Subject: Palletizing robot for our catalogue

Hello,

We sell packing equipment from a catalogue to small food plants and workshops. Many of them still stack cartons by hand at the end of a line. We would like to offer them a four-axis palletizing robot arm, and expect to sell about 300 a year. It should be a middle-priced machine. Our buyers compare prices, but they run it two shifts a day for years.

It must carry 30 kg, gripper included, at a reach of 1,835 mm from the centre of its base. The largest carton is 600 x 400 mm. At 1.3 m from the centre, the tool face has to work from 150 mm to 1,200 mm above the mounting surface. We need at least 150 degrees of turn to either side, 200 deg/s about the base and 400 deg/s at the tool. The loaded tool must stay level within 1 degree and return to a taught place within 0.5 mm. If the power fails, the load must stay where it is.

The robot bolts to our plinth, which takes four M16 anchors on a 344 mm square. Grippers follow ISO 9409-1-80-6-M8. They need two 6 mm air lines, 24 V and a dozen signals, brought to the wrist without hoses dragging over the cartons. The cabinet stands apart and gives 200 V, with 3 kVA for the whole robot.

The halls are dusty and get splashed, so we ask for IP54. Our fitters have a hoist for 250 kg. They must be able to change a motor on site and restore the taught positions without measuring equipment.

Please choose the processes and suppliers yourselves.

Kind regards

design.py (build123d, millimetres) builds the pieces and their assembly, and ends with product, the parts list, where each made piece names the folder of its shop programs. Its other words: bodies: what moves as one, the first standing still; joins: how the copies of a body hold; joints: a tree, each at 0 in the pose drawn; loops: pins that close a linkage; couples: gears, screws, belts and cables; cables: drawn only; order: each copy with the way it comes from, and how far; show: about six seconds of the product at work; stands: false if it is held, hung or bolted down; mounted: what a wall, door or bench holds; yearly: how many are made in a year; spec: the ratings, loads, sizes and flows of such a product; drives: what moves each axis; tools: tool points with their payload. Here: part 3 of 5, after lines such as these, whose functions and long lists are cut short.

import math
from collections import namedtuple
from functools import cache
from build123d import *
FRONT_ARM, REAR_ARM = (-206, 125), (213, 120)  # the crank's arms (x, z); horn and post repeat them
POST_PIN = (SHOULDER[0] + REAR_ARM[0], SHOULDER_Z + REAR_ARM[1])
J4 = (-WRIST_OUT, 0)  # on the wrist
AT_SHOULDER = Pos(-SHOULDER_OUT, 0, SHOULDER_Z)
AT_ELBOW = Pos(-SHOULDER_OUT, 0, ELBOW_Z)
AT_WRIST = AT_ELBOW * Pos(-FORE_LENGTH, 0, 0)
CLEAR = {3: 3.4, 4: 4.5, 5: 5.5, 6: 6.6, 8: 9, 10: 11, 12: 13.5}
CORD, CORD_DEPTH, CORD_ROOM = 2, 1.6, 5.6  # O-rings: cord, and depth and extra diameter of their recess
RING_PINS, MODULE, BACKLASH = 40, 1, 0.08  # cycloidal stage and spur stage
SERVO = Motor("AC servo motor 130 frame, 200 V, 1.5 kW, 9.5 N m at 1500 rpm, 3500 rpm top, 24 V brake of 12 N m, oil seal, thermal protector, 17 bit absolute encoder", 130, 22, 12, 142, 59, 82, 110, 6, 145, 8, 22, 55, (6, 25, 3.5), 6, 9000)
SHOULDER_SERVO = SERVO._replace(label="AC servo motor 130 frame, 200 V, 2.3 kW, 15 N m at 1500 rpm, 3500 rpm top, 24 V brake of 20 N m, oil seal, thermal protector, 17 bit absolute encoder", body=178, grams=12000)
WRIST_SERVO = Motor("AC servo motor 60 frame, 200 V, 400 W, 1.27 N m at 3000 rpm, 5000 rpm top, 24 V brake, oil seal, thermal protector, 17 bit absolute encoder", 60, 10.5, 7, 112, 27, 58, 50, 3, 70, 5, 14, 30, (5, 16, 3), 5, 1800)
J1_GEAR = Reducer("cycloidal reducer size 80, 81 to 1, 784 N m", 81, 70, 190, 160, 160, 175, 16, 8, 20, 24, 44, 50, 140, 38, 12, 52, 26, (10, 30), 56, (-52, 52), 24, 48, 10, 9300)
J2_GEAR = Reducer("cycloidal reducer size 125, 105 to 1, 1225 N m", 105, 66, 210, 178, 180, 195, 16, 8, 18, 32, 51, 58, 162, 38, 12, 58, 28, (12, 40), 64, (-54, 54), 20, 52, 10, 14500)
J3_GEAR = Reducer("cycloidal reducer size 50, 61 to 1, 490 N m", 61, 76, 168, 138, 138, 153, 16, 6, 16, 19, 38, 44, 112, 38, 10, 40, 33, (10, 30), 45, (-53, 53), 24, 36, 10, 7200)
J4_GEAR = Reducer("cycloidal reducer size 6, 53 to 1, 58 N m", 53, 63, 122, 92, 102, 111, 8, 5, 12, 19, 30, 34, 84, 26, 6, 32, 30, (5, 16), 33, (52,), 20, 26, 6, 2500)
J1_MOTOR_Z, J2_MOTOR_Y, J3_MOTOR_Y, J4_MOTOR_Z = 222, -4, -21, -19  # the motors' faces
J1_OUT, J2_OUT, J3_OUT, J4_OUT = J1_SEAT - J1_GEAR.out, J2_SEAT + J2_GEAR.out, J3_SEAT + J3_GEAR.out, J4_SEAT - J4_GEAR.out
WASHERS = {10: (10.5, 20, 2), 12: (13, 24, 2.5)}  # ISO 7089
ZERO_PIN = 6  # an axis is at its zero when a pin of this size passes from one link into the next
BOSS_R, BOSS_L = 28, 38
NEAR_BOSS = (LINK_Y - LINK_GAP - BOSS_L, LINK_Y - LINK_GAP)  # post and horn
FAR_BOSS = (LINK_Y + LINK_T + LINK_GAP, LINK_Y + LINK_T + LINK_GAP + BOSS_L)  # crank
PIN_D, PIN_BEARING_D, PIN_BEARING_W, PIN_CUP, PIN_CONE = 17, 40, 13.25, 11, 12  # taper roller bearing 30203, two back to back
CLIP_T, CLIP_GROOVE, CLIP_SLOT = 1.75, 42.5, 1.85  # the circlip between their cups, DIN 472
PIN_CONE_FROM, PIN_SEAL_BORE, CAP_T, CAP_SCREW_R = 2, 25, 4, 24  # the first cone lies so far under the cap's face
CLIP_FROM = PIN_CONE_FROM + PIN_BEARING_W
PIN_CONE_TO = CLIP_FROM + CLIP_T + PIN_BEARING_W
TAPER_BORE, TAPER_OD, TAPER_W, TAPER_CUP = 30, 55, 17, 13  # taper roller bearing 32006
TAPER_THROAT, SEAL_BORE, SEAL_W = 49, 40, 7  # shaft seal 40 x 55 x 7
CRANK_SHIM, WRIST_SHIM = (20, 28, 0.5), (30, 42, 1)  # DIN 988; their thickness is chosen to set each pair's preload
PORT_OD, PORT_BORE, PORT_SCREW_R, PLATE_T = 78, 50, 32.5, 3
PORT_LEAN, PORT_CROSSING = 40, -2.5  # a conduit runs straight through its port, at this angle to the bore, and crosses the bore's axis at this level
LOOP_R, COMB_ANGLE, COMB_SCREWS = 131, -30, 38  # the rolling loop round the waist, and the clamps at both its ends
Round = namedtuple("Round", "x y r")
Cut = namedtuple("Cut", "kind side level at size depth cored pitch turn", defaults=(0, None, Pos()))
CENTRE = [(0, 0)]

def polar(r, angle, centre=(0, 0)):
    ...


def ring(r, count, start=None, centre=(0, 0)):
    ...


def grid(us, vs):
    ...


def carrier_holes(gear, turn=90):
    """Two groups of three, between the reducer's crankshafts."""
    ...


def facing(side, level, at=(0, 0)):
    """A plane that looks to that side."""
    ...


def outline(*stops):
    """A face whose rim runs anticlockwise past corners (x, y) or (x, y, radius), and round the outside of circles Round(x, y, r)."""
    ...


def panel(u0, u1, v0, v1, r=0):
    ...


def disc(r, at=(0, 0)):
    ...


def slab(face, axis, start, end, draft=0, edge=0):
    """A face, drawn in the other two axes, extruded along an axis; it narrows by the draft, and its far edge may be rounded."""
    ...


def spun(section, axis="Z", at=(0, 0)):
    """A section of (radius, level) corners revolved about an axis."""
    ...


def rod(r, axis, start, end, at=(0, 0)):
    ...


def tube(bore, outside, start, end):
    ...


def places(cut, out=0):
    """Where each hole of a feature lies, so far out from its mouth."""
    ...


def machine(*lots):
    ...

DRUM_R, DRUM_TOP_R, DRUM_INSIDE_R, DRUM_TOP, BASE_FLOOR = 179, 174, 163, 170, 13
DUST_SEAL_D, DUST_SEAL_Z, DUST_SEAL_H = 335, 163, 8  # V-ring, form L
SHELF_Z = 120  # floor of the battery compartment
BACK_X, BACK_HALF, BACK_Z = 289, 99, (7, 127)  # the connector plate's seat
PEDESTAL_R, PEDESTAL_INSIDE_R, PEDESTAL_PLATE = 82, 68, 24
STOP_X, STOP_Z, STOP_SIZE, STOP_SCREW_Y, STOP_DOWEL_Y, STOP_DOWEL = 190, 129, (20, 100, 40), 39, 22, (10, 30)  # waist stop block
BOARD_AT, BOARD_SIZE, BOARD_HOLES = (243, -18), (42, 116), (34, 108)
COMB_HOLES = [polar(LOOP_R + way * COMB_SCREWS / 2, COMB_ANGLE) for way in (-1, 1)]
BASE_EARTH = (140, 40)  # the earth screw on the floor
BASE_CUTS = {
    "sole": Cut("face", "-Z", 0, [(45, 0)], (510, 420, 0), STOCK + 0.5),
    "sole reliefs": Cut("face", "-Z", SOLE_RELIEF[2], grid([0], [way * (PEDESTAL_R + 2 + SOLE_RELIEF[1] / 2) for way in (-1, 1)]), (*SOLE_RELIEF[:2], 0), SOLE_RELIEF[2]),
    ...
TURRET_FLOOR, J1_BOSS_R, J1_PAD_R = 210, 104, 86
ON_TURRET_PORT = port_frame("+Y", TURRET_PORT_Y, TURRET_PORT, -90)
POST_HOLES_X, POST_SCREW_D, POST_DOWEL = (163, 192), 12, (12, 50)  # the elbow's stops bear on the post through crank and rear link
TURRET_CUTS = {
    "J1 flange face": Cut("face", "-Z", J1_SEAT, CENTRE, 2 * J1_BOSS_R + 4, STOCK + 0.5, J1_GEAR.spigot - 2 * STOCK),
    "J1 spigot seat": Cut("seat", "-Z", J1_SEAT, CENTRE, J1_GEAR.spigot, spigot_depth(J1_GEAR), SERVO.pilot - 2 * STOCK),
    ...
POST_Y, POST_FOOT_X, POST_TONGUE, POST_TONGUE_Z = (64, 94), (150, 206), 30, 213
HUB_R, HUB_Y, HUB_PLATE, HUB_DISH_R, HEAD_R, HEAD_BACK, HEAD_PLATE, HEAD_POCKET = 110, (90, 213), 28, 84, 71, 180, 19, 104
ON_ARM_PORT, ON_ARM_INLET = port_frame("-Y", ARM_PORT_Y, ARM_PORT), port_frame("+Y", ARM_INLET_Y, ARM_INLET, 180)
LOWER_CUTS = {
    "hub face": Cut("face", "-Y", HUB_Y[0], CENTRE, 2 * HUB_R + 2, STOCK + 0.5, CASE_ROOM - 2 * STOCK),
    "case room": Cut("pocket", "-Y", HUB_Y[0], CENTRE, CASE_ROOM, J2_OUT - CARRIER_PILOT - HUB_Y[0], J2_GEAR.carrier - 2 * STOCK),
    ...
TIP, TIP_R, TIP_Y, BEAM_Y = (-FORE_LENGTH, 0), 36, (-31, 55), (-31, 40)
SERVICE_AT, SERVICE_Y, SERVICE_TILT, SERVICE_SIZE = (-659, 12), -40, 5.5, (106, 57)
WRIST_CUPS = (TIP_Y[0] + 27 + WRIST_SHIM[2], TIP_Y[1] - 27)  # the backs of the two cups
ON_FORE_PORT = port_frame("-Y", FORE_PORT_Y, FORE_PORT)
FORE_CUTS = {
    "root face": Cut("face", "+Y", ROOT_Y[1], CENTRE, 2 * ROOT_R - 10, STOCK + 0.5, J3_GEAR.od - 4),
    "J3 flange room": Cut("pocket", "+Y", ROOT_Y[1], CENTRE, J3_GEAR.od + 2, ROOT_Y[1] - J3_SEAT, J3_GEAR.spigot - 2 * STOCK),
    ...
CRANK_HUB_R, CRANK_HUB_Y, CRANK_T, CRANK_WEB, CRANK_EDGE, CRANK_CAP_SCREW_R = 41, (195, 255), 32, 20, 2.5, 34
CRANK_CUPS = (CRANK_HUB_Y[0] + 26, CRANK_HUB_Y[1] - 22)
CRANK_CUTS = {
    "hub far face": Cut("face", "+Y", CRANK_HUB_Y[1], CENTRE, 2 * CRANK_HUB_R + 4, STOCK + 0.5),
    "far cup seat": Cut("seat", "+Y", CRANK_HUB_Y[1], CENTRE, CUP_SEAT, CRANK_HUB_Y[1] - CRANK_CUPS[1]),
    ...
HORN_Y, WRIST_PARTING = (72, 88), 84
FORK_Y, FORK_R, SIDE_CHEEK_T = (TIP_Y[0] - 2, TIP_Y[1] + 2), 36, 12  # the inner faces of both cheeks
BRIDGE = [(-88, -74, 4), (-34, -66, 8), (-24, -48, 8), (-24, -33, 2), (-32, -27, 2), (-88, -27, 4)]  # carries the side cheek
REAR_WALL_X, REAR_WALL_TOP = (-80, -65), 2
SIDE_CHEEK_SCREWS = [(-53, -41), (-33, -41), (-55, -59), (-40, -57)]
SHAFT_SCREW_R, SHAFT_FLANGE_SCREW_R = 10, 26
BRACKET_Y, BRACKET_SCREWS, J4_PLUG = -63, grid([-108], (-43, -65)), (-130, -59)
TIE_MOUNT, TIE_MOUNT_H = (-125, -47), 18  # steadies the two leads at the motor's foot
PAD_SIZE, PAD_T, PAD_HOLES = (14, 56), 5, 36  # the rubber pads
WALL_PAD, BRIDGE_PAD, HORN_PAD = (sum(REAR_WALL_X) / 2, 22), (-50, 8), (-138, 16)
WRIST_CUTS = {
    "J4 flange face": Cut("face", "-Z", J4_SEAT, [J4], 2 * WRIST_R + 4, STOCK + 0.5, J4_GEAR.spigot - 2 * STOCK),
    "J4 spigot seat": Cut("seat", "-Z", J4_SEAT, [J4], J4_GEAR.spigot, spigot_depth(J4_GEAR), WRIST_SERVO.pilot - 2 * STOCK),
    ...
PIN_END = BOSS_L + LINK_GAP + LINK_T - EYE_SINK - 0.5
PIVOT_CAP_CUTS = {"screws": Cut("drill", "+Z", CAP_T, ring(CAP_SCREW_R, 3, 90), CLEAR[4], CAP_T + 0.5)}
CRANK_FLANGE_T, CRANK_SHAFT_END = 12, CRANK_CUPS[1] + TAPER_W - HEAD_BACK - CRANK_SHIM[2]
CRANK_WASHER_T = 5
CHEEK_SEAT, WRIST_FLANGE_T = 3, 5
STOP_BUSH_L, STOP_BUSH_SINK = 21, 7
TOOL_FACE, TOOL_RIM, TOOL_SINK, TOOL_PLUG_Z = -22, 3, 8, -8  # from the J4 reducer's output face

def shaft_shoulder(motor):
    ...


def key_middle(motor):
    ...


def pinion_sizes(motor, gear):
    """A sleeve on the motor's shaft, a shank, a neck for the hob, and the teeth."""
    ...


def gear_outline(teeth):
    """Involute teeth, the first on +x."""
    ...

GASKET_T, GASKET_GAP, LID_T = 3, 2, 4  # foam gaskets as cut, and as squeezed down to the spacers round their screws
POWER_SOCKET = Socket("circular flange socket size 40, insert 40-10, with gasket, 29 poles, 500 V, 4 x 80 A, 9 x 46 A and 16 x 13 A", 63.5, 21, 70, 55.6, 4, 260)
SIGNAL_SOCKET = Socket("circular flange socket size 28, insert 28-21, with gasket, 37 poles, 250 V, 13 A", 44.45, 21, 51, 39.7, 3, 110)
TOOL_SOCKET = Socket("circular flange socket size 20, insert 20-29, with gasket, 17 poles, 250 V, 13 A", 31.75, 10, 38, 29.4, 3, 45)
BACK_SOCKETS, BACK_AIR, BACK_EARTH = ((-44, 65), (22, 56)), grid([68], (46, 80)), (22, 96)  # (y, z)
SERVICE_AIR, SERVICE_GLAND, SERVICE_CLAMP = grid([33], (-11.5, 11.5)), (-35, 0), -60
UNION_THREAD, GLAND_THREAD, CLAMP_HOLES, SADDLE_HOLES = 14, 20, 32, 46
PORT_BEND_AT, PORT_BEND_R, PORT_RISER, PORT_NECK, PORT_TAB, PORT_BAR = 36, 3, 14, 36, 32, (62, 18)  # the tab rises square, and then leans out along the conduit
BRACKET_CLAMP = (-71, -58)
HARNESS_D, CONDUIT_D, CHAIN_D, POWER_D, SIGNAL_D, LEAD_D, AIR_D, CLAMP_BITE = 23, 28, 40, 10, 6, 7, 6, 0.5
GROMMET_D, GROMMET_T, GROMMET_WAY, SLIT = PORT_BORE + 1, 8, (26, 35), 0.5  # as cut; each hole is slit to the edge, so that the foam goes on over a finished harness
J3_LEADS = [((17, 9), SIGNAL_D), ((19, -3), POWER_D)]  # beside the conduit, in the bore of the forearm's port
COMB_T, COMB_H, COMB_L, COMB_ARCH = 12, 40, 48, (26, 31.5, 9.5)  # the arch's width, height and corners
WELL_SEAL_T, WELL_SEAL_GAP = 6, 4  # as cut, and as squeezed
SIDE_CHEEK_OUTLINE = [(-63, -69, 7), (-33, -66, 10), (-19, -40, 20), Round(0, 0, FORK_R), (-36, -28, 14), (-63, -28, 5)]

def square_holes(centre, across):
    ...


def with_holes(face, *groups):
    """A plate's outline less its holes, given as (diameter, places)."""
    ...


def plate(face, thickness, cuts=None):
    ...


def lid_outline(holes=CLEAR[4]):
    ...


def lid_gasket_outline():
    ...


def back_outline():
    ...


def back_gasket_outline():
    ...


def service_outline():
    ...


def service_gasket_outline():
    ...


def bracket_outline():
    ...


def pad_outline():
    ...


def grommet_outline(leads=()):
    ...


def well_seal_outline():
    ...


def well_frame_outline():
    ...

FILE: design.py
def comb_outline():
    """A bridge whose arch presses the bundle of leads on the casting."""
    wide, high, corner = COMB_ARCH
    return outline((-COMB_L / 2, 0), (-wide / 2, 0), (-wide / 2, high, corner), (wide / 2, high, corner), (wide / 2, 0), (COMB_L / 2, 0), (COMB_L / 2, COMB_H), (-COMB_L / 2, COMB_H))


def port_ring():
    with BuildSketch() as sketch:
        Circle(PORT_OD / 2)
        add(panel(-PORT_OD, PORT_OD, -PORT_OD, -PORT_BEND_AT), mode=Mode.SUBTRACT)
        add(panel(-PORT_NECK / 2, PORT_NECK / 2, -PORT_BEND_AT, 0))
    return with_holes(sketch.sketch, (PORT_BORE, CENTRE), (CLEAR[4], ring(PORT_SCREW_R, 4)))


def port_tab():
    """The tab beyond the second bend, which ends at y = 0."""
    neck, (bar, wide) = PORT_NECK / 2, PORT_BAR
    rim = outline((neck, 0), (-neck, 0), (-neck, wide - PORT_TAB, 3), (-bar / 2, wide - PORT_TAB, 7), (-bar / 2, -PORT_TAB, 7), (bar / 2, -PORT_TAB, 7), (bar / 2, wide - PORT_TAB, 7), (neck, wide - PORT_TAB, 3))
    return with_holes(rim, (CLEAR[4], grid((-SADDLE_HOLES / 2, SADDLE_HOLES / 2), [SADDLE_AT])))


FIRST_BEND, SECOND_BEND = (0, 0, PLATE_T + PORT_BEND_R), (0, 0, -PORT_BEND_R)  # each one's axis, from the underside where it starts
ON_RISER = Pos(0, -PORT_BEND_AT) * Pos(FIRST_BEND) * Rot(-90, 0, 0) * Pos(FIRST_BEND).inverse()
ON_TAB = ON_RISER * Pos(0, -PORT_RISER) * Pos(SECOND_BEND) * Rot(PORT_LEAN, 0, 0) * Pos(SECOND_BEND).inverse()
SADDLE_AT = PORT_BAR[1] / 2 - PORT_TAB
COMB_LEGS = grid((-COMB_SCREWS / 2, COMB_SCREWS / 2), [COMB_T / 2])
COMB_CUTS = {"screws": Cut("drill", "+Y", COMB_H, COMB_LEGS, CLEAR[5], COMB_H + 1)}
TURRET_COMB_CUTS = {"screws": Cut("tap", "-Y", 0, COMB_LEGS, 5, 17)}  # it hangs under the turret's floor, and is screwed from above
SIDE_CHEEK_CUTS = {"shaft seat": Cut("seat", "-Z", 0, CENTRE, TAPER_BORE, CHEEK_SEAT),
                   "shaft screws": Cut("drill", "-Z", CHEEK_SEAT, ring(SHAFT_SCREW_R, 4, 0), CLEAR[5], SIDE_CHEEK_T - CHEEK_SEAT + 0.5),
                   "screw heads": Cut("pocket", "+Z", SIDE_CHEEK_T, SIDE_CHEEK_SCREWS, 11, 3),
                   "screws": Cut("drill", "+Z", SIDE_CHEEK_T - 3, SIDE_CHEEK_SCREWS, CLEAR[6], SIDE_CHEEK_T - 2.5)}
STOP_FOOT, STOP_UPRIGHT, STOP_SINK = 19, 24, 9  # the foot's height and the upright's width
WAIST_BUFFER = (26, 38, 20)  # a collar of nitrile, 90 Shore A, round the upright; the bush meets it 1 degree past the waist's range
STOP_CUTS = {"foot": Cut("face", "+Z", STOP_FOOT, grid([0], [way * (STOP_UPRIGHT + STOP_SIZE[1] / 2) / 2 for way in (-1, 1)]), (STOP_SIZE[0] + 24, STOP_SIZE[1] / 2, 0), STOP_SIZE[2] - STOP_FOOT),
             "screw heads": Cut("pocket", "+Z", STOP_FOOT, grid([0], (-STOP_SCREW_Y, STOP_SCREW_Y)), 14, STOP_SINK),
             "screws": Cut("drill", "+Z", STOP_FOOT - STOP_SINK, grid([0], (-STOP_SCREW_Y, STOP_SCREW_Y)), CLEAR[8], STOP_FOOT - STOP_SINK + 0.5),
             "dowels": Cut("ream", "+Z", STOP_FOOT, grid([0], (-STOP_DOWEL_Y, STOP_DOWEL_Y)), STOP_DOWEL[0] + 0.05, STOP_FOOT + 0.5),  # a slip fit: the dowels are pressed into the base
             "zeroing hole": Cut("ream", "+Z", STOP_SIZE[2], CENTRE, ZERO_PIN, 10)}


def waist_buffer_outline():
    long, wide, _ = WAIST_BUFFER
    return (panel(-long / 2, long / 2, -wide / 2, wide / 2, 3) - panel(0.2 - STOP_SIZE[0] / 2, STOP_SIZE[0] / 2 - 0.2, 0.2 - STOP_UPRIGHT / 2, STOP_UPRIGHT / 2 - 0.2)).face()


BOARD_T, BOARD_POST, CELL_Y, CELL_PEGS, BOARD_PLUG_Y = 1.6, 6, -14, 17, 50


def make_lid():
    return plate(lid_outline(), LID_T)


def make_lid_gasket():
    return plate(lid_gasket_outline(), GASKET_T)


def make_connector_plate():
    return plate(back_outline(), PLATE_T)


def make_connector_gasket():
    return plate(back_gasket_outline(), GASKET_T)


def make_service_plate():
    return plate(service_outline(), PLATE_T)


def make_service_gasket():
    return plate(service_gasket_outline(), GASKET_T)


def make_lead_bracket():
    return plate(bracket_outline(), PLATE_T)


@cache
def make_wrist_pad():
    return plate(pad_outline(), PAD_T)


@cache
def make_port_grommet():
    return plate(grommet_outline(), GROMMET_T)


def make_forearm_grommet():
    return plate(grommet_outline(J3_LEADS), GROMMET_T)


def make_harness_clamp():
    return plate(comb_outline(), COMB_T, COMB_CUTS)


def make_turret_clamp():
    return plate(comb_outline(), COMB_T, TURRET_COMB_CUTS)


def make_well_seal():
    return plate(well_seal_outline(), WELL_SEAL_T)


def make_well_frame():
    return plate(well_frame_outline(), PLATE_T)


def make_waist_buffer():
    return plate(waist_buffer_outline(), WAIST_BUFFER[2])


def make_side_cheek():
    return plate(outline(*SIDE_CHEEK_OUTLINE), SIDE_CHEEK_T, SIDE_CHEEK_CUTS)


def make_stop_block():
    return plate(panel(-STOP_SIZE[0] / 2, STOP_SIZE[0] / 2, -STOP_SIZE[1] / 2, STOP_SIZE[1] / 2), STOP_SIZE[2], STOP_CUTS)


def make_battery_board():
    return plate(with_holes(panel(-BOARD_SIZE[0] / 2, BOARD_SIZE[0] / 2, -BOARD_SIZE[1] / 2, BOARD_SIZE[1] / 2), (3.2, grid(*[(-p / 2, p / 2) for p in BOARD_HOLES]) + grid([0], (CELL_Y - CELL_PEGS / 2, CELL_Y + CELL_PEGS / 2)))), BOARD_T)


@cache
def make_cable_port():
    with BuildPart() as port:
        extrude(port_ring(), PLATE_T, dir=(0, 0, 1))
        for start, axis, angle in ((Pos(0, -PORT_BEND_AT), FIRST_BEND, -90), (ON_RISER * Pos(0, -PORT_RISER), SECOND_BEND, PORT_LEAN)):
            with BuildSketch(Plane(start * Plane.XZ.location)):
                Rectangle(PORT_NECK, PLATE_T, align=(Align.CENTER, Align.MIN))
            revolve(axis=Axis((start * Pos(axis)).position, (math.copysign(1, angle), 0, 0)), revolution_arc=abs(angle))
        add(ON_RISER * plate(panel(-PORT_NECK / 2, PORT_NECK / 2, -PORT_RISER, 0), PLATE_T))
        add(ON_TAB * plate(port_tab(), PLATE_T))
    return port.part


# ---------------------------------------------------------------- bought: servo motors, face on z = 0, shaft along +z, plugs toward +x
PLUG_NUT, PLUG_LEG, PLUG_TAIL, BOOT_L = 37, 56, 42, 30
ENCODER_THREAD, POWER_THREAD = PLUG_THREADS = 25, 28  # neither plug goes on the other's socket
PLUG_CLAMP = (10, 22, 30)  # length, thickness and width of the clamp that grips the lead
PLUG_SCREWS = [facing(side, way * PLUG_CLAMP[1] / 2, (PLUG_TAIL - PLUG_CLAMP[0] / 2, PLUG_LEG + way * 9)).location for side, way in (("-Y", -1), ("+Y", 1))]
ENCODER_BOX, POWER_BOX, SMALL_PLUG = 58, 95, (13, 26, 30)


def plug_spots(motor):
    """(x, z) of the encoder socket and of the power socket."""
    if motor.square < 100:
        return (motor.square / 2, 17 - motor.body - motor.cap), (motor.square / 2, -48)
    return (ENCODER_BOX, 22 - motor.body - motor.cap), (POWER_BOX, 69 - motor.body)


def servo_rooms(motor):
    """Radii of shaft, bearings, rotor and stator, and z of the stator's, the brake's and the rear bearing's ends."""
    k, end = motor.square / 130, -motor.body
    return (motor.shaft / 2 + 1.5, motor.shaft / 2 + 1.5 + 13 * k, 31 * k, 54 * k), (-20 * k, end + 52 * k), (end + 46 * k, end + 18 * k), (end + 14 * k, end + 1)


@cache
def make_servo_housing(motor):
    half, flat, end = motor.square / 2, motor.square / 2 - motor.notch, -motor.body - motor.cap
    (shaft_r, bearing_r, _, stator_r), stator, brake, rear = servo_rooms(motor)
    (encoder_x, encoder_z), (power_x, power_z) = plug_spots(motor)
    with BuildPart() as housing:
        with BuildSketch():
            RectangleRounded(motor.square, motor.square, motor.square / 13)
            with Locations(*ring(motor.pcd / 2, 4)):
                Circle(CLEAR[motor.screw] / 2, mode=Mode.SUBTRACT)
        extrude(amount=-motor.flange)
        with BuildSketch(Plane.XY.offset(-motor.flange)) as section:
            RectangleRounded(motor.square, 2 * flat, 1.5)
            RectangleRounded(2 * flat, motor.square, 1.5)
        extrude(amount=motor.flange + (end + 4 if motor.square < 100 else -motor.body))
        seam = panel(-half - 1, half + 1, -half - 1, half + 1) - scale(section.sketch_local, 1 - 0.5 / half)
        add([slab(seam.face(), "Z", z, z - 0.6) for z in (-motor.flange - 3, motor.square / 4 - 2 - motor.body)], mode=Mode.SUBTRACT)  # between the frame and its end shields
        add(spun([(0, 0), (motor.pilot / 2 - 0.01, 0), (motor.pilot / 2 - 0.01, motor.pilot_h - 1), (motor.pilot / 2 - 1, motor.pilot_h), (0, motor.pilot_h)]))  # h7
        if motor.square < 100:
            add(slab(outline(*[(*polar((half - 1.5) / math.cos(math.pi / 8), 22.5 + 45 * k), 6) for k in range(8)]), "Z", -motor.body, end, edge=1.5))
        else:
            add([slab(panel(x - 2, x + 2, way * half - 2, way * half + 2), "Z", -motor.flange - 4, 32 - motor.body) for way in (-1, 1) for x in range(-32, 33, 8)], mode=Mode.SUBTRACT)
            add(rod(motor.cap_d / 2 + 6, "Z", -motor.body, -motor.body - 7))
            for spot in ring(motor.cap_d / 2 + 5, 4):  # the encoder cap's lugs and screw heads
                add(rod(5.5, "Z", -motor.body, -motor.body - 7, spot))
                add(slab(disc(3.2, spot), "Z", -motor.body - 6, -motor.body - 10, edge=1))
                add(slab(Pos(*spot) * hexagon(2.5), "Z", -motor.body - 8, -motor.body - 11), mode=Mode.SUBTRACT)
            add(slab(disc(motor.cap_d / 2), "Z", -motor.body, end, edge=2))
            add(slab(panel(10, encoder_x, -20, 20, 2), "Z", encoder_z + 20, end + 0.5))
            add(slab(panel(half - 5, power_x, -22, 22, 3), "Z", power_z - 22, power_z + 22))
            add([rod(d / 2, "X", x - 1, x + 14, (0, z)) for d, (x, z) in zip(PLUG_THREADS, plug_spots(motor))])
        add(spun([(0, motor.pilot_h + 1), (shaft_r + 0.2, motor.pilot_h + 1), (shaft_r + 0.2, -1), (bearing_r, -1), (bearing_r, rear[1] - rear[0] - 1), (stator_r, rear[1] - rear[0] - 1),
                  (stator_r, brake[1]), (bearing_r, brake[1]), (bearing_r, rear[1]), (shaft_r + 2, rear[1]), (shaft_r + 2, -motor.body - 3), (0.42 * motor.cap_d, -motor.body - 3), (0.42 * motor.cap_d, end + 3), (0, end + 3)]), mode=Mode.SUBTRACT)
    return housing.part

@cache
def make_servo_stator(motor):
    (_, _, rotor_r, stator_r), (front, back), _, _ = servo_rooms(motor)
    head = motor.square / 11
    return spun([(rotor_r + 0.6, back + head), (rotor_r + 3, back + head), (rotor_r + 3, back, 2), (stator_r - 4, back, 2), (stator_r - 4, back + head), (stator_r, back + head),
                 (stator_r, front - head), (stator_r - 4, front - head), (stator_r - 4, front, 2), (rotor_r + 3, front, 2), (rotor_r + 3, front - head), (rotor_r + 0.6, front - head)])


@cache
def make_servo_rotor(motor):
    (shaft_r, _, rotor_r, _), (front, back), brake, _ = servo_rooms(motor)
    head, (key_w, key_l, key_depth) = motor.square / 11, motor.key
    with BuildPart() as rotor:
        add(rod(shaft_r - 0.02, "Z", -motor.body, shaft_shoulder(motor)))
        add(slab(disc(motor.shaft / 2 - 0.01), "Z", 0, motor.shaft_l, edge=0.8))
        add(rod(rotor_r, "Z", back + head, front - head))
        add(rod(rotor_r, "Z", brake[0] - 6, brake[0] - 4))
        add(rod(4, "Z", -motor.body - motor.cap / 2, -motor.body))
        with BuildSketch(Plane((motor.shaft / 2 - key_depth, 0, key_middle(motor)), (0, 0, 1), (1, 0, 0))):
            SlotOverall(key_l, key_w - 0.02)  # P9
        extrude(amount=key_w, mode=Mode.SUBTRACT)
        machine({"end screw": Cut("tap", "+Z", motor.shaft_l, CENTRE, motor.end_screw, 20)})
    return rotor.part


@cache
def make_servo_brake(motor):
    (shaft_r, _, rotor_r, stator_r), _, (front, back), _ = servo_rooms(motor)
    return spun([(shaft_r + 2, back), (stator_r, back), (stator_r, front), (shaft_r + 2, front), (shaft_r + 2, front - 3.8), (rotor_r + 1, front - 3.8), (rotor_r + 1, front - 6.2), (shaft_r + 2, front - 6.2)])


@cache
def make_servo_encoder(motor):
    top, r = -motor.body - 3, 0.36 * motor.cap_d
    return spun([(0, top - 0.6 * motor.cap), (r, top - 0.6 * motor.cap, 1), (r, top), (4.2, top), (4.2, top - motor.cap / 2), (0, top - motor.cap / 2)])


@cache
def make_servo_bearing(motor):
    (shaft_r, bearing_r, _, _), _, _, (front, back) = servo_rooms(motor)
    return tube(2 * shaft_r, 2 * bearing_r, back - front, 0)


@cache
def make_angle_plug(d):
    """Stands on its socket at z = 0; the lead leaves toward +x."""
    r, (long, thick, wide) = PLUG_NUT / 2, PLUG_CLAMP
    with BuildPart() as plug:
        add(spun([(d / 2, 2), (r, 2, 1), (r, 20), (r - 2, 21), (r - 2, 24), (r, 25), (r, 28), (r - 2, 29), (r - 2, 32), (r, 33), (r, PLUG_LEG - 18), (0, PLUG_LEG - 18), (0, 14), (d / 2, 14)]))
        with BuildSketch(Plane.XY.offset(PLUG_LEG - 18)):
            Circle(r - 2.5)
        revolve(axis=Axis((18, 0, PLUG_LEG - 18), (0, 1, 0)), revolution_arc=90)
        add(rod(r - 3.5, "X", 18, PLUG_TAIL - long, (0, PLUG_LEG)))
        add(slab(panel(-thick / 2, thick / 2, PLUG_LEG - wide / 2, PLUG_LEG + wide / 2, 2.5), "X", PLUG_TAIL - long, PLUG_TAIL))
        add([place * rod(1.5, "Z", -thick, 0) for place in PLUG_SCREWS], mode=Mode.SUBTRACT)
    return plug.part


@cache
def make_plug_boot(lead):
    return spun([(lead / 2, PLUG_TAIL), (10, PLUG_TAIL), (6.5, PLUG_TAIL + BOOT_L), (lead / 2, PLUG_TAIL + BOOT_L)], "X", (0, PLUG_LEG))


@cache
def make_small_plug():
    high, wide, long = SMALL_PLUG
    return slab(panel(-long / 2, long / 2, -wide / 2, wide / 2, 2), "Z", 0, high, edge=1.5)


# ---------------------------------------------------------------- bought: cycloidal reducers, case flange seat on z = 0, output toward +z
DISC_GAP, DISC_PLAY = 1, 0.06


def throw(gear):
    """The eccentricity of the crankshafts."""
    return gear.carrier / 140


def ring_pins(gear):
    """Radius of the pin circle, and of a pin."""
    return gear.carrier / 2 + 0.2, 2.3 * throw(gear)


def reducer_levels(gear):
    """z of the hold flange's inner face, of the gap between the discs, and of the output flange's inner face."""
    length = gear.back + gear.out
    low, high = 0.22 * length - gear.back, gear.out - 0.43 * length
    return low, (low + high) / 2, high


def crank_out(gear):
    return MODULE * (gear.pinion + gear.spur) / 2


def main_bearing_size(gear):
    """Radial depth and width."""
    return gear.carrier / 16, gear.carrier / 12


def carrier_dowels(gear):
    return [polar(gear.dowel_r, 90 - angle) for angle in gear.dowel_at]


def pillars(gear, play=0):
    return [Rot(0, 0, turn) * panel(-gear.carrier / 9 - play, gear.carrier / 9 + play, gear.bore / 2 + 5 - play, gear.carrier * 0.37 + play, 3) for turn in (0, 180)]


@cache
def make_reducer_case(gear):
    (low, _, high), (bore, pin_r) = reducer_levels(gear), ring_pins(gear)
    with BuildPart() as case:
        add(spun([(bore, -gear.back), (gear.spigot / 2 - 1, -gear.back), (gear.spigot / 2 - 0.01, 1 - gear.back), (gear.spigot / 2 - 0.01, 0), (gear.od / 2, 0), (gear.od / 2, gear.flange),
                  (gear.body / 2, gear.flange), (gear.body / 2, gear.front, 1), (bore + 3, gear.front), (bore + 3, gear.front - 5), (bore, gear.front - 5)]))
        add([rod(pin_r, "Z", low + 0.5, high - 0.5, at) for at in ring(bore, RING_PINS, 0)])
        add([rod(CLEAR[gear.screw] / 2, "Z", 0, gear.flange, at) for at in ring(gear.pcd / 2, gear.count)], mode=Mode.SUBTRACT)
    return case.part


@cache
def make_reducer_carrier(gear):
    (low, _, high), (deep, wide), r = reducer_levels(gear), main_bearing_size(gear), gear.carrier / 2
    groove, inner, cranks = r - CORD_ROOM / 2, gear.bore / 2, ring(crank_out(gear), 2, 0)
    with BuildPart() as carrier:
        add(tube(gear.bore, 2 * (r - deep), -gear.back, low))
        add(spun([(inner, high), (r - deep, high), (r - deep, high + wide), (r, high + wide), (r, gear.out - CORD_DEPTH), (groove, gear.out - CORD_DEPTH), (groove, gear.out), (inner, gear.out)]))
        add([slab(face, "Z", low, high) for face in pillars(gear)])
        add([rod(gear.gear_w * 0.6 + 0.02, "Z", 3 - gear.back, gear.out, at) for at in cranks], mode=Mode.SUBTRACT)
        add([rod(MODULE * (gear.spur + 2) / 2 + 0.8, "Z", gear.out - gear.gear_w - 4, gear.out, at) for at in cranks], mode=Mode.SUBTRACT)
        add([rod(gear.out_screw / 2, "Z", gear.out - 2 * gear.out_screw, gear.out, at) for at in carrier_holes(gear)], mode=Mode.SUBTRACT)
        add([rod(gear.dowel[0] / 2, "Z", gear.out - gear.dowel[1] / 2, gear.out, at) for at in carrier_dowels(gear)], mode=Mode.SUBTRACT)
    return carrier.part


@cache
def make_reducer_crank(gear):
    """A crankshaft with its two eccentrics and its spur gear."""
    (low, middle, high), r = reducer_levels(gear), gear.gear_w * 0.6
    with BuildPart() as crank:
        add(rod(r, "Z", 3.05 - gear.back, gear.out - 3))
        add([rod(r + 2, "Z", *span, (way * throw(gear), 0)) for way, span in ((1, (low + 0.05, middle)), (-1, (middle, high - 0.05)))])
        add(slab(gear_outline(gear.spur).rotate(Axis.Z, 180 + 180 / gear.spur), "Z", gear.out - 3 - gear.gear_w, gear.out - 3))
    return crank.part


@cache
def make_reducer_disc(gear):
    """A cycloidal disc, with one lobe less than the ring has pins."""
    (low, middle, _), (circle, pin_r), e = reducer_levels(gear), ring_pins(gear), throw(gear)

    def flank(angle):
        pin = Vector(*polar(circle, angle)) - Vector(*polar(e, RING_PINS * angle))
        return pin - (Vector(*polar(circle, angle)) - Vector(*polar(RING_PINS * e, RING_PINS * angle))).normalized() * (pin_r + DISC_PLAY)

    lobes = RING_PINS - 1
    corners = [flank(360 / lobes * (k + part)) for k in range(lobes + 1) for part in (-0.11, 0, 0.11, 0.2, 0.3, 0.5, 0.7, 0.8)]
    with BuildPart() as cycloid:
        with BuildSketch():
            add(Face(Wire([Edge.make_three_point_arc(*corners[k:k + 3]) for k in range(0, 8 * lobes, 2)])))
            Circle(gear.bore / 2 + e + 0.2, mode=Mode.SUBTRACT)
            with PolarLocations(crank_out(gear), 2):
                Circle(gear.gear_w * 0.6 + 2.04, mode=Mode.SUBTRACT)
            add(pillars(gear, e + 0.3), mode=Mode.SUBTRACT)
        extrude(amount=middle - low - DISC_GAP / 2 - 0.05)
    return cycloid.part


@cache
def make_reducer_bearing(gear):
    deep, wide = main_bearing_size(gear)
    return tube(gear.carrier - 2 * deep + 0.04, gear.carrier + 0.4, 0, wide - 0.03)


@cache
def make_reducer_seal(gear):
    return tube(gear.carrier - 1, gear.carrier + 6.4, gear.front - 5, gear.front - 0.5)


# ---------------------------------------------------------------- bought: standard parts and fittings
HEADS = {"ISO4762": {3: (5.5, 3, 2.5), 4: (7, 4, 3), 5: (8.5, 5, 4), 6: (10, 6, 5), 8: (13, 8, 6), 10: (16, 10, 8), 12: (18, 12, 10)},
         "ISO7380": {3: (5.7, 1.65, 2), 4: (7.6, 2.2, 2.5), 5: (9.5, 2.75, 3), 6: (10.5, 3.3, 4), 10: (17.5, 5.5, 6)}}  # across, high, key
SADDLE_T, CLAMP_H, LOCK_WASHER_T = 1.5, 11, 0.7
PLUG_RING, DRAIN_RING = (10, 14, 1), (14, 18, 1.5)  # DIN 7603
SEALING_WASHER = (5.3, 10, 1)


def hexagon(across):
    return outline(*ring(across / math.sqrt(3), 6))


@cache
def make_screw(standard, d, length):
    across, high, key = HEADS[standard][d]
    crown = [(across / 2, 0.9 * high), (0.45 * across, high)] if standard == "ISO4762" else [(across / 2, 0.15 * high), (0.45 * across, 0.4 * high), (0.22 * across, high)]
    with BuildPart() as screw:
        add(spun([(0, -length), (d / 2 - 0.4, -length), (d / 2, 0.4 - length), (d / 2, 0), (across / 2, 0), *crown, (0, high)]))
        add(slab(hexagon(key), "Z", 0.45 * high, high + 1), mode=Mode.SUBTRACT)
    return screw.part


@cache
def make_set_screw(length=8):
    with BuildPart() as screw:
        add(spun([(0, -length), (2.4, -length), (3, 0.6 - length), (3, 0), (0, 0)]))
        add(slab(hexagon(3), "Z", -3.1, 0), mode=Mode.SUBTRACT)
    return screw.part


@cache
def make_nut(d, across, high):
    return plate(with_holes(hexagon(across), (d, CENTRE)), high)


@cache
def make_ring(bore, outside, thickness):
    return tube(bore, outside, 0, thickness)


@cache
def make_hard_dowel(d, length):
    r = d / 2 + 0.005  # m6
    return spun([(0, 0), (r - 0.054 * d, 0), (r, 0.2 * d), (r, length, 0.08 * d), (0, length)])


@cache
def make_diamond_dowel(d, length):
    """An m6 shank, a neck and a g6 head. Four flats relieve the head, and leave two lands on the Y axis."""
    shank, head, neck, land, across = d / 2 + 0.005, d / 2 - 0.005, 1, d / 3, 0.75 * d
    tip = math.sqrt(d ** 2 - land ** 2) / 2 * across / (across - land)
    with BuildPart() as dowel:
        add(spun([(0, 0), (shank - 0.054 * d, 0), (shank, 0.2 * d), (shank, length / 2 - neck), (head - 0.2, length / 2 - neck), (head - 0.2, length / 2), (head, length / 2),
                  (head, length - 0.2 * d), (head - 0.054 * d, length), (0, length)]))
        with BuildSketch(Plane.XY.offset(length / 2)):
            Circle(d)
            Polygon((across / 2, 0), (0, tip), (-across / 2, 0), (0, -tip), align=None, mode=Mode.SUBTRACT)
        extrude(amount=length / 2, mode=Mode.SUBTRACT)
    return dowel.part


@cache
def make_circlip():
    r, lug, back, gap, hole = CLIP_GROOVE / 2, 5.8, 3.9, 7, 2.5
    with BuildPart() as clip:
        with BuildSketch():
            Circle(r)
            with Locations((0, -0.2 * back)):
                Circle(r - 0.8 * back, mode=Mode.SUBTRACT)
            add(disc(r) & panel(-gap / 2 - 2 * hole, gap / 2 + 2 * hole, -r, lug - r + 0.6))
            Rectangle(gap, 2 * r, align=(Align.CENTER, Align.MAX), mode=Mode.SUBTRACT)
            with Locations(*grid((-gap / 2 - hole, gap / 2 + hole), [lug + 0.6 - r - hole])):
                Circle(hole / 2, mode=Mode.SUBTRACT)
        extrude(amount=CLIP_T)
    return clip.part


@cache
def make_o_ring(bore):
    return Solid.make_torus((bore + CORD) / 2, CORD / 2)


@cache
def make_key(motor):
    key_w, key_l, _ = motor.key
    with BuildPart() as key:
        with BuildSketch():
            SlotOverall(key_l, key_w)
        extrude(amount=key_w)
    return key.part


@cache
def make_pin_cup():
    return spun([(15.45, 0), (PIN_BEARING_D / 2, 0, 1), (PIN_BEARING_D / 2, PIN_CUP), (18.02, PIN_CUP)])


@cache
def make_pin_cone():
    """The inner ring with its rollers and cage as one ring"""
    front = PIN_BEARING_W - PIN_CONE
    return spun([(PIN_D / 2, front), (11.6, front), (11.6, 2.8), (16.06, 2.8), (17.74, 10), (14.1, 11.2), (14.1, PIN_BEARING_W), (PIN_D / 2, PIN_BEARING_W, 1)])


@cache
def make_taper_cup():
    return spun([(22.07, 0), (TAPER_OD / 2, 0, 1), (TAPER_OD / 2, TAPER_CUP), (25.8, TAPER_CUP)])


@cache
def make_taper_cone():
    """The inner ring with its rollers and cage as one ring"""
    return spun([(TAPER_BORE / 2, 0), (17.6, 0), (17.6, 2), (22.58, 2), (25.45, 12), (21.5, 13.8), (21.5, TAPER_W), (TAPER_BORE / 2, TAPER_W, 1)])


@cache
def make_shaft_seal(bore, outside):
    r, out, w = bore / 2, outside / 2, SEAL_W
    return spun([(r + 1.5, 0), (out - 0.5, 0), (out, 0.7), (out, w), (out - 2, w), (out - 2, 2), (r + 2.5, 2), (r + 2.5, w - 0.5), (r + 1.5, w - 0.5), (r, 0.72 * w), (r + 1.5, 2)])


def make_dust_seal():
    """Drawn nearly as far stretched as it sits"""
    r = DUST_SEAL_D / 2 - 0.7
    return spun([(r, 0), (r + 6.5, 0), (r + 6.5, 4.5), (r + 3, 4.5), (r + 6.5, DUST_SEAL_H - 0.5), (r + 6, DUST_SEAL_H + 0.4), (r + 1.5, 5.8), (r, 5.8)])


@cache
def make_screw_plug(d, length, collar):
    with BuildPart() as plug:
        add(spun([(0, -length), (d / 2 - 0.7, -length), (d / 2, 0.7 - length), (d / 2, 0), (collar / 2, 0), (collar / 2, 3, 0.5), (0, 3)]))
        add(slab(hexagon(d / 4 + 2.5), "Z", -2, 3), mode=Mode.SUBTRACT)
    return plug.part


def make_taper_plug():
    with BuildPart() as plug:
        add(spun([(0, -8), (4.3, -8), (4.9, -7.4), (5, -0.6), (4.5, 0), (0, 0)]))
        add(slab(hexagon(5), "Z", -4, 0), mode=Mode.SUBTRACT)
    return plug.part


@cache
def make_socket(socket):
    """Mounted from behind: its flange bears on z = 0."""
    r, half, top = socket.barrel / 2, socket.square / 2, PLATE_T + socket.height
    with BuildPart() as shell:
        add(slab(with_holes(panel(-half, half, -half, half, 3), (socket.screw, square_holes((0, 0), socket.holes))), "Z", -4, 0))
        add(spun([(0, -14), (r - 2, -14), (r - 2, -1), (r, -1), (r, top, 0.5), (r - 2.5, top), (r - 2.5, top - 3), (0, top - 3)]))
        add([rod(0.9, "Z", top - 9, top, at) for at in CENTRE + ring(0.3 * r, 6) + ring(0.6 * r, 12)], mode=Mode.SUBTRACT)
        add(slab(panel(-1.2, 1.2, r - 4, r - 2), "Z", top - 4, top - 0.5))
    return shell.part


@cache
def make_air_union():
    with BuildPart() as union:
        add(slab(hexagon(19), "Z", 0, 7))
        add(rod(UNION_THREAD / 2, "Z", -PLATE_T - 17, 12))
        add([rod(AIR_D / 2, "Z", 4, 12), rod(5, "Z", 8, 12), rod(5.6, "Z", 8, 10)], mode=Mode.SUBTRACT)
        add(rod(AIR_D / 2, "Z", -PLATE_T - 17, -6), mode=Mode.SUBTRACT)
        add(rod(2, "Z", -6, 4), mode=Mode.SUBTRACT)
    return union.part


@cache
def make_union_collar():
    return spun([(AIR_D / 2, 8), (5.6, 8), (5.6, 10), (5, 10), (5, 12), (6, 12), (6, 15), (AIR_D / 2, 15)])


def make_battery_gland():
    with BuildPart() as gland:
        add(slab(hexagon(15), "Z", 0, 5))
        add(spun([(0, -8), (6, -8), (6, 7), (7.5, 7), (7.5, 18, 4), (0, 18)]))
        add(rod(1.6, "Z", -8, 18), mode=Mode.SUBTRACT)
    return gland.part


def make_elbow_gland():
    """Its leads leave toward -x."""
    with BuildPart() as gland:
        add(spun([(0, -PLATE_T - 9), (GLAND_THREAD / 2, -PLATE_T - 9), (GLAND_THREAD / 2, 0), (13, 0), (13, 19, 9), (0, 19)]))
        add(slab(panel(-9.5, 9.5, 0, 11, 3), "X", 0, -17))
    return gland.part


@cache
def make_lead_clamp():
    with BuildPart() as clamp:
        add(slab(with_holes(panel(-5, 5, -21, 21, 4), (CLEAR[4], grid([0], (-CLAMP_HOLES / 2, CLAMP_HOLES / 2)))), "Z", 0, CLAMP_H, edge=1))
        add(slab(panel(-LEAD_D - 0.5, LEAD_D + 0.5, -4, LEAD_D - CLAMP_BITE, 3), "X", -6, 6), mode=Mode.SUBTRACT)
    return clamp.part


def make_tie_mount():
    """The leads are tied to its slope."""
    with BuildPart() as mount:
        add(slab(outline((-5, 0), (19, 0), (19, 3), (5, TIE_MOUNT_H, 2), (-5, TIE_MOUNT_H, 2)), "Y", -8, 8))
        add([rod(CLEAR[4] / 2, "Z", 0, TIE_MOUNT_H), slab(outline((7, 7), (11, 3), (12.5, 4.5), (8.5, 8.5)), "Y", -8, 8)], mode=Mode.SUBTRACT)
    return mount.part


@cache
def make_saddle():
    r, foot = CONDUIT_D / 2, SADDLE_HOLES / 2 + 6
    with BuildPart() as saddle:
        add(slab(with_holes(panel(-foot, foot, -7, 7, 6), (CLEAR[4], grid((-SADDLE_HOLES / 2, SADDLE_HOLES / 2), [0]))), "Z", 0, SADDLE_T))
        add(slab(outline((-r - SADDLE_T, 0), (r + SADDLE_T, 0), Round(0, r - CLAMP_BITE, r + SADDLE_T)), "Y", -7, 7))
        add(slab(outline((-r, -1), (r, -1), Round(0, r - CLAMP_BITE, r)), "Y", -8, 8), mode=Mode.SUBTRACT)
    return saddle.part


@cache
def make_standoff():
    with BuildPart() as post:
        add(slab(hexagon(5.5), "Z", 0, BOARD_POST))
        add(rod(1.5, "Z", -6, 0))
        add(rod(1.5, "Z", 1, BOARD_POST), mode=Mode.SUBTRACT)
    return post.part


# ---------------------------------------------------------------- where everything sits
# A drive's frame has its origin on the motor's face and z toward the output.
Drive = namedtuple("Drive", "name joint motor gear frame case_on carrier_on sense servo")
DRIVES = [
    Drive("J1", "waist", SERVO, J1_GEAR, Plane((0, 0, J1_MOTOR_Z), (1, 0, 0), (0, 0, -1)).location, "turret", "base", 1, "Servo"),
    Drive("J2", "shoulder", SHOULDER_SERVO, J2_GEAR, AT_SHOULDER * facing("+Y", J2_MOTOR_Y).location, "turret", "lower arm", -1, "Shoulder servo"),
    Drive("J3", "elbow", SERVO, J3_GEAR, AT_ELBOW * Plane((0, J3_MOTOR_Y, 0), (0, 0, -1), (0, 1, 0)).location, "forearm", "lower arm", -1, "Servo"),
    Drive("J4", "flange", WRIST_SERVO, J4_GEAR, AT_WRIST * Plane((*J4, J4_MOTOR_Z), (0, -1, 0), (0, 0, -1)).location, "wrist", "flange", -1, "Wrist servo"),
]
D1, D2, D3, D4 = DRIVES
ON = {"base": Pos(), "turret": Pos(), "lower arm": AT_SHOULDER, "forearm": AT_ELBOW, "crank": AT_ELBOW, "wrist": AT_WRIST, "flange": AT_WRIST * Pos(*J4, J4_OUT)}
FLIP = Rot(180, 0, 0)


def up(z):
    return Pos(0, 0, z)


def on(body, side, level, at=(0, 0), turn=0):
    return ON[body] * facing(side, level, at).location * Rot(0, 0, turn)


def at_holes(body, cut, out=0, frame=None):
    return [(body, (frame or ON[body]) * place) for place in places(cut, out)]


def spread(body, frame, spots, z):
    return [(body, frame * Pos(*at, z)) for at in spots]


def seat_of(drive):
    return drive.frame * up(drive.gear.seat)


# Link pivots: the body with the boss, the link, and a frame on the cap's face with z outward.
PIVOTS = [("crank", "rear link", on("crank", "+Y", FAR_BOSS[1], REAR_ARM, 180)), ("turret", "rear link", on("turret", "-Y", NEAR_BOSS[0], POST_PIN, -30)),
          ("crank", "top link", on("crank", "+Y", FAR_BOSS[1], FRONT_ARM, 180)), ("wrist", "top link", on("wrist", "-Y", NEAR_BOSS[0], FRONT_ARM))]
PORTS = [(body, ON[body] * frame) for body, frame in (("turret", ON_TURRET_PORT), ("lower arm", ON_ARM_INLET), ("lower arm", ON_ARM_PORT), ("forearm", ON_FORE_PORT))]
SADDLES = [(body, frame * ON_TAB * Pos(0, SADDLE_AT, PLATE_T)) for body, frame in PORTS]
BACK_PLATE = on("base", "+X", BACK_X + GASKET_GAP)
SERVICE_PLATE = on("forearm", "-Y", SERVICE_Y - GASKET_GAP, SERVICE_AT, SERVICE_TILT)
BRACKET = on("wrist", "-Y", BRACKET_Y)
SIDE_CHEEK = on("wrist", "-Y", FORK_Y[0])
BOARD = Pos(*BOARD_AT, SHELF_Z + 2 + BOARD_POST)
CRANK_AXLE, WRIST_AXLE = on("crank", "+Y", HEAD_BACK), on("wrist", "+Y", HORN_Y[1])
PADS = [on("wrist", "+Z", REAR_WALL_TOP, WALL_PAD), on("wrist", "+Z", BRIDGE[-1][1], BRIDGE_PAD), on("wrist", "-Y", HORN_Y[0], HORN_PAD, 90)]
CLAMPS = [("forearm", SERVICE_PLATE * Pos(SERVICE_CLAMP, 0, PLATE_T)), ("wrist", BRACKET * Pos(*BRACKET_CLAMP) * FLIP)]
UNIONS = spread("base", BACK_PLATE, BACK_AIR, PLATE_T) + spread("forearm", SERVICE_PLATE, SERVICE_AIR, PLATE_T)
TAPERS = [("crank", "lower arm", on("crank", "-Y", CRANK_CUPS[0])), ("crank", "lower arm", on("crank", "+Y", CRANK_CUPS[1])),
          ("forearm", "wrist", on("wrist", "-Y", WRIST_CUPS[0])), ("forearm", "wrist", on("wrist", "+Y", WRIST_CUPS[1]))]
# Encoder plug and power plug of J1, J2 and J3; J1's and J2's leads point down, J3's forward.
PLUGS = [(d.case_on, d.frame * Plane((x, 0, z), tail, (1, 0, 0)).location) for d, tail in ((D1, (0, 0, 1)), (D2, (0, 1, 0)), (D3, (0, 1, 0))) for x, z in plug_spots(d.motor)]
SMALL_PLUGS = [("wrist", D4.frame * Plane((x, y, z), (0, 0, 1), (1, 0, 0)).location) for (x, z), y in zip(plug_spots(WRIST_SERVO), (-5, 3))]
ON_COMBS = Rot(0, 0, COMB_ANGLE) * Pos(LOOP_R, 0)
SHOULDER_PIN_AT, ELBOW_PIN_AT = at_holes("turret", TURRET_CUTS["shoulder stop face"]), at_holes("forearm", FORE_CUTS["stop face"])
STOP_SET_L = 12


def clamp_holes(frame, body, z):
    return spread(body, frame, grid([0], (-CLAMP_HOLES / 2, CLAMP_HOLES / 2)), z)


def case_screws(d):
    return spread(d.case_on, seat_of(d), ring(d.gear.pcd / 2, d.gear.count), d.gear.flange)


def carrier_screws(d, grip):
    return spread(d.carrier_on, seat_of(d), carrier_holes(d.gear), d.gear.out + grip)


def motor_screws(d):
    return spread(d.case_on, d.frame * FLIP, ring(d.motor.pcd / 2, 4), d.motor.flange)


def pinion_screw(d):
    return spread(f"{d.name} rotor", d.frame, CENTRE, pinion_sizes(d.motor, d.gear).blank.outside[-1][1])


def saddle_holes(z, turn=Pos()):
    return [(body, place * turn) for body, frame in SADDLES for _, place in spread(body, frame, grid((-SADDLE_HOLES / 2, SADDLE_HOLES / 2), [0]), z)]


def pin_bearings(frame):
    """The backs of a pivot's two cups, on either side of the circlip."""
    return frame * up(-CLIP_FROM), frame * FLIP * up(CLIP_FROM + CLIP_T)


def dowel_places(*drives):
    """The spigot centres a link, so the dowels only clock it: their lands stand square to the radius, and leave the holes free along it."""
    return [(d.carrier_on, seat_of(d) * Rot(0, 0, 90 - angle) * Pos(d.gear.dowel_r, 0, d.gear.out - d.gear.dowel[1] / 2)) for d in drives for angle in d.gear.dowel_at]


def grease_ports(out):
    return [spot for body, cut in (("turret", TURRET_CUTS["J1 grease plug"]), ("turret", TURRET_CUTS["J2 grease plug"]), ("lower arm", LOWER_CUTS["J2 drain plug"]),
                                   ("forearm", FORE_CUTS["J3 grease plug"]), ("wrist", WRIST_CUTS["J4 grease plug"])) for spot in at_holes(body, cut, out)]


YELLOW, BLACK = "#f5d518 paint", "black paint"
# The carrier screws and the post's are tightened to 110 N m (M12), 65 N m (M10) and 15 N m (M6); dowels take what their friction doesn't.
STRONG = ("J1 carrier screw", "J2 carrier screw", "J3 carrier screw", "J4 carrier screw", "Post screw")  # class 12.9
SCREWS = {  # standard, size, length, finish, places; all but the earth screws take thread locker, which isn't listed as a join
    "Large case screw": ("ISO4762", 8, 35, "blackened steel", case_screws(D1) + case_screws(D2)),
    "J3 case screw": ("ISO4762", 6, 30, "blackened steel", case_screws(D3)),
    "J4 case screw": ("ISO4762", 5, 20, YELLOW, case_screws(D4)),
    "J1 carrier screw": ("ISO4762", 12, 45, "blackened steel", carrier_screws(D1, PEDESTAL_PLATE)),
    "J2 carrier screw": ("ISO4762", 12, 45, YELLOW, carrier_screws(D2, HUB_PLATE + WASHERS[12][2])),
    "J3 carrier screw": ("ISO4762", 10, 35, "blackened steel", carrier_screws(D3, HEAD_PLATE + WASHERS[10][2])),
    "J4 carrier screw": ("ISO4762", 6, 25, "blackened steel", carrier_screws(D4, -TOOL_FACE - TOOL_SINK)),
    "Motor screw": ("ISO4762", 8, 25, "dark grey steel", motor_screws(D1) + motor_screws(D2) + motor_screws(D3)),
    "Wrist motor screw": ("ISO4762", 5, 16, "dark grey steel", motor_screws(D4)),
    "Pinion screw": ("ISO4762", 6, 80, "blackened steel", pinion_screw(D1) + pinion_screw(D2) + pinion_screw(D3)),
    "Wrist pinion screw": ("ISO4762", 5, 80, "blackened steel", pinion_screw(D4)),
    "Post screw": ("ISO4762", POST_SCREW_D, 50, YELLOW, at_holes("turret", TURRET_CUTS["post screws"], POST_TONGUE)),
    "Stop screw": ("ISO4762", 8, 25, YELLOW, at_holes("base", BASE_CUTS["stop screws"], STOP_FOOT - STOP_SINK)),
    "Stop bush screw": ("ISO4762", 6, 40, "blackened steel", at_holes("turret", TURRET_CUTS["waist stop face"], STOP_BUSH_L - STOP_BUSH_SINK)),
    "Harness clamp screw": ("ISO4762", 5, 50, "zinc steel", spread("base", Pos(), COMB_HOLES, BASE_FLOOR + COMB_H)),
    "Turret clamp screw": ("ISO4762", 5, 35, "zinc steel", spread("turret", Pos(), COMB_HOLES, TURRET_FLOOR + SEALING_WASHER[2])),
    "Well frame screw": ("ISO7380", 4, 16, "zinc steel", at_holes("turret", TURRET_CUTS["slot screws"], WELL_SEAL_GAP + PLATE_T)),
    "Plug clamp screw": ("ISO7380", 3, 16, "dark grey steel", [(body, frame * place) for body, frame in PLUGS for place in PLUG_SCREWS]),
    "Crank shaft screw": ("ISO4762", 6, 16, "blackened steel", at_holes("lower arm", LOWER_CUTS["crank shaft screws"], CRANK_FLANGE_T - 6.5)),
    "Crank end screw": ("ISO7380", 10, 25, "blackened steel", [("lower arm", on("crank", "+Y", CRANK_CUPS[1] + TAPER_W + CRANK_WASHER_T))]),
    "Cap screw": ("ISO7380", 4, 12, YELLOW, [s for body, _, frame in PIVOTS for s in spread(body, frame, PIVOT_CAP_CUTS["screws"].at, CAP_T)] + at_holes("crank", CRANK_CUTS["hub cap screws"], CAP_T)),
    "Pin screw": ("ISO7380", 10, 20, YELLOW, [(link, frame * FLIP * up(PIN_END + 2.5)) for _, link, frame in PIVOTS]),
    "Wrist shaft screw": ("ISO7380", 5, 16, YELLOW, at_holes("wrist", WRIST_CUTS["shaft screws"], WRIST_FLANGE_T)),
    "Cheek shaft screw": ("ISO7380", 5, 20, YELLOW, spread("wrist", SIDE_CHEEK, SIDE_CHEEK_CUTS["shaft screws"].at, SIDE_CHEEK_T)),
    "Cheek screw": ("ISO7380", 6, 20, YELLOW, spread("wrist", SIDE_CHEEK, SIDE_CHEEK_SCREWS, SIDE_CHEEK_T - 3)),
    "Lid screw": ("ISO7380", 4, 12, "zinc steel", at_holes("base", BASE_CUTS["lid screws"], GASKET_GAP + LID_T)),
    "Connector plate screw": ("ISO7380", 5, 12, "zinc steel", at_holes("base", BASE_CUTS["back screws"], GASKET_GAP + PLATE_T)),
    "Service plate screw": ("ISO4762", 4, 12, "zinc steel", at_holes("forearm", FORE_CUTS["service screws"], GASKET_GAP + PLATE_T)),
    "Power socket screw": ("ISO7380", 4, 8, "zinc steel", spread("base", BACK_PLATE, square_holes(BACK_SOCKETS[0], POWER_SOCKET.holes), PLATE_T)),
    "Socket screw": ("ISO7380", 3, 8, "zinc steel", spread("base", BACK_PLATE, square_holes(BACK_SOCKETS[1], SIGNAL_SOCKET.holes), PLATE_T)
                     + spread("forearm", SERVICE_PLATE, square_holes((0, 0), TOOL_SOCKET.holes), PLATE_T)),
    "Earth screw": ("ISO4762", 6, 12, "zinc steel", spread("base", BACK_PLATE, [BACK_EARTH], PLATE_T) + spread("base", Pos(), [BASE_EARTH], BASE_FLOOR + LOCK_WASHER_T)),
    "Port screw": ("ISO4762", 4, 10, "dark grey steel", [s for body, frame in PORTS for s in spread(body, frame, ring(PORT_SCREW_R, 4), PLATE_T)]),
    "Saddle screw": ("ISO7380", 4, 10, "zinc steel", saddle_holes(SADDLE_T)),
    "Bracket screw": ("ISO4762", 4, 10, "zinc steel", spread("wrist", BRACKET, BRACKET_SCREWS, PLATE_T)),
    "Lead clamp screw": ("ISO4762", 4, 20, "zinc steel", clamp_holes(CLAMPS[0][1], "forearm", CLAMP_H) + clamp_holes(BRACKET * Pos(*BRACKET_CLAMP), "wrist", PLATE_T)),
    "Pad screw": ("ISO7380", 4, 12, "blackened steel", [s for frame in PADS for s in spread("wrist", frame, grid([0], (-PAD_HOLES / 2, PAD_HOLES / 2)), PAD_T)]),
    "Tie mount screw": ("ISO7380", 4, 25, "blackened steel", at_holes("wrist", WRIST_CUTS["tie mount screw"], TIE_MOUNT_H)),
    "Board screw": ("ISO7380", 3, 6, "zinc steel", at_holes("base", BASE_CUTS["board posts"], BOARD_POST + BOARD_T)),
}


def servos(kind):
    return [d for d in DRIVES if d.servo == kind]


def servo_places(kind):
    drives = servos(kind)
    rear = servo_rooms(drives[0].motor)[3][0]
    return {**{f"{kind} {part}": [(d.case_on, d.frame) for d in drives] for part in ("housing", "stator", "brake", "encoder")},
            f"{kind} rotor": [(f"{d.name} rotor", d.frame) for d in drives],
            f"{kind} bearing": [(d.case_on, d.frame * up(z)) for d in drives for z in (-1, rear)]}


def crank_frames(d):
    return [seat_of(d) * Pos(way * crank_out(d.gear), 0) for way in (1, -1)]


def disc_frames(d):
    (low, middle, _), e = reducer_levels(d.gear), throw(d.gear)
    return [seat_of(d) * Pos(e, 0, low + 0.05), seat_of(d) * Rot(0, 0, 180) * Pos(e, 0, middle + DISC_GAP / 2)]


def reducer_places(d):
    (low, _, high), seat = reducer_levels(d.gear), seat_of(d)
    return {f"{d.name} reducer case": [(d.case_on, seat)], f"{d.name} reducer seal": [(d.case_on, seat)], f"{d.name} reducer carrier": [(d.carrier_on, seat)],
            f"{d.name} reducer bearing": [(d.case_on, seat * up(z)) for z in (low - main_bearing_size(d.gear)[1], high)],
            f"{d.name} reducer disc": [(f"{d.name} disc {k + 1}", frame) for k, frame in enumerate(disc_frames(d))],
            f"{d.name} reducer crank": [(f"{d.name} crank {k + 1}", frame) for k, frame in enumerate(crank_frames(d))]}

def key_place(d):
    return f"{d.name} rotor", d.frame * Plane((d.motor.shaft / 2 - d.motor.key[2], 0, key_middle(d.motor)), (0, 0, 1), (1, 0, 0)).location


def case_ring(d):
    return d.case_on, seat_of(d) * up(-CORD_DEPTH / 2)


def carrier_ring(d):
    return d.carrier_on, seat_of(d) * up(d.gear.out - CORD_DEPTH / 2)


def motor_ring(d):
    return d.case_on, d.frame * up(CORD_DEPTH / 2)


O_RINGS = {  # bore, places; each is slipped on its spigot before that goes in
    "Motor O-ring": (SERVO.pilot, [motor_ring(d) for d in (D1, D2, D3)]), "Wrist motor O-ring": (WRIST_SERVO.pilot, [motor_ring(D4)]),
    "J1 case O-ring": (J1_GEAR.spigot, [case_ring(D1)]), "J2 case O-ring": (J2_GEAR.spigot, [case_ring(D2)]),
    "J3 case O-ring": (J3_GEAR.spigot, [case_ring(D3)]), "J4 case O-ring": (J4_GEAR.spigot, [case_ring(D4)]),
    "J1 carrier O-ring": (J1_GEAR.carrier - 6, [carrier_ring(D1)]), "J2 carrier O-ring": (J2_GEAR.carrier - 6, [carrier_ring(D2)]),
    "J3 carrier O-ring": (J3_GEAR.carrier - 6, [carrier_ring(D3)]), "J4 carrier O-ring": (J4_GEAR.carrier - 6, [carrier_ring(D4)]),
}
PLACES = {  # each piece's copies: the body that it moves with, and where it lies
    "Base": [("base", Pos())], "Turret": [("turret", Pos())], "Post": [("turret", Pos())], "Lower arm": [("lower arm", AT_SHOULDER)], "Forearm": [("forearm", AT_ELBOW)],
    "Bell crank": [("crank", AT_ELBOW)], "Wrist housing": [("wrist", AT_WRIST)], "Side cheek": [("wrist", SIDE_CHEEK)], "Tool flange": [("flange", ON["flange"])],
    "Rear link": [("rear link", AT_ELBOW * Pos(REAR_ARM[0], 0, REAR_ARM[1]))], "Top link": [("top link", AT_ELBOW * Pos(FRONT_ARM[0], 0, FRONT_ARM[1]))],
    "Link pin": [(link, frame * FLIP) for _, link, frame in PIVOTS],
    "Pin spacer": [(link, frame * FLIP * up(PIN_CONE_TO)) for _, link, frame in PIVOTS],
    "Distance ring": [(link, frame * FLIP * up(PIN_CONE_FROM + PIN_CONE)) for _, link, frame in PIVOTS],
    "Pin washer": [(link, frame * FLIP * up(PIN_END + 0.5)) for _, link, frame in PIVOTS],
    "Pin bearing inner ring": [(link, back) for _, link, frame in PIVOTS for back in pin_bearings(frame)],
    "Pin bearing outer ring": [(body, back) for body, _, frame in PIVOTS for back in pin_bearings(frame)],
    "Pin circlip": [(body, frame * FLIP * up(CLIP_FROM)) for body, _, frame in PIVOTS], "Pin seal": [(body, frame * up(-BOSS_L)) for body, _, frame in PIVOTS],
    "Pivot cap": [(body, frame) for body, _, frame in PIVOTS],
    "Crank shaft": [("lower arm", CRANK_AXLE)], "Crank washer": [("lower arm", on("crank", "+Y", CRANK_CUPS[1] + TAPER_W))], "Crank cap": [("crank", on("crank", "+Y", CRANK_HUB_Y[1]))],
    "Wrist shaft": [("wrist", WRIST_AXLE)], "Seal sleeve": [("wrist", on("wrist", "+Y", FORK_Y[0] + WRIST_SHIM[2])), ("wrist", on("wrist", "-Y", FORK_Y[1]))],
    "Crank shim": [("lower arm", CRANK_AXLE * up(CRANK_SHAFT_END))], "Wrist shim": [("wrist", on("wrist", "+Y", FORK_Y[0]))],
    "J2 carrier washer": carrier_screws(D2, HUB_PLATE), "J3 carrier washer": carrier_screws(D3, HEAD_PLATE),
    "Carrier dowel": dowel_places(D1, D3), "J2 carrier dowel": dowel_places(D2), "J4 carrier dowel": dowel_places(D4),
    "Taper cup": [(body, frame) for body, _, frame in TAPERS], "Taper cone": [(body, frame) for _, body, frame in TAPERS],
    "Shaft seal": [("crank", on("crank", "+Y", CRANK_HUB_Y[0] + 1)), ("forearm", on("wrist", "+Y", TIP_Y[0] + 1)), ("forearm", on("wrist", "-Y", TIP_Y[1] - 1))],
    "Pinion 24": [("J1 rotor", D1.frame), ("J3 rotor", D3.frame)], "Pinion 20": [("J2 rotor", D2.frame)], "Wrist pinion": [("J4 rotor", D4.frame)],
    "Motor key": [key_place(d) for d in (D1, D2, D3)], "Wrist motor key": [key_place(D4)],
    "Encoder plug": PLUGS[::2], "Encoder plug boot": PLUGS[::2], "Angle plug": PLUGS[1::2], "Plug boot": PLUGS[1::2], "Wrist servo plug": SMALL_PLUGS,
    "Dust seal": [("base", up(DUST_SEAL_Z))], "Stop block": [("base", Pos(STOP_X, 0, STOP_Z))],
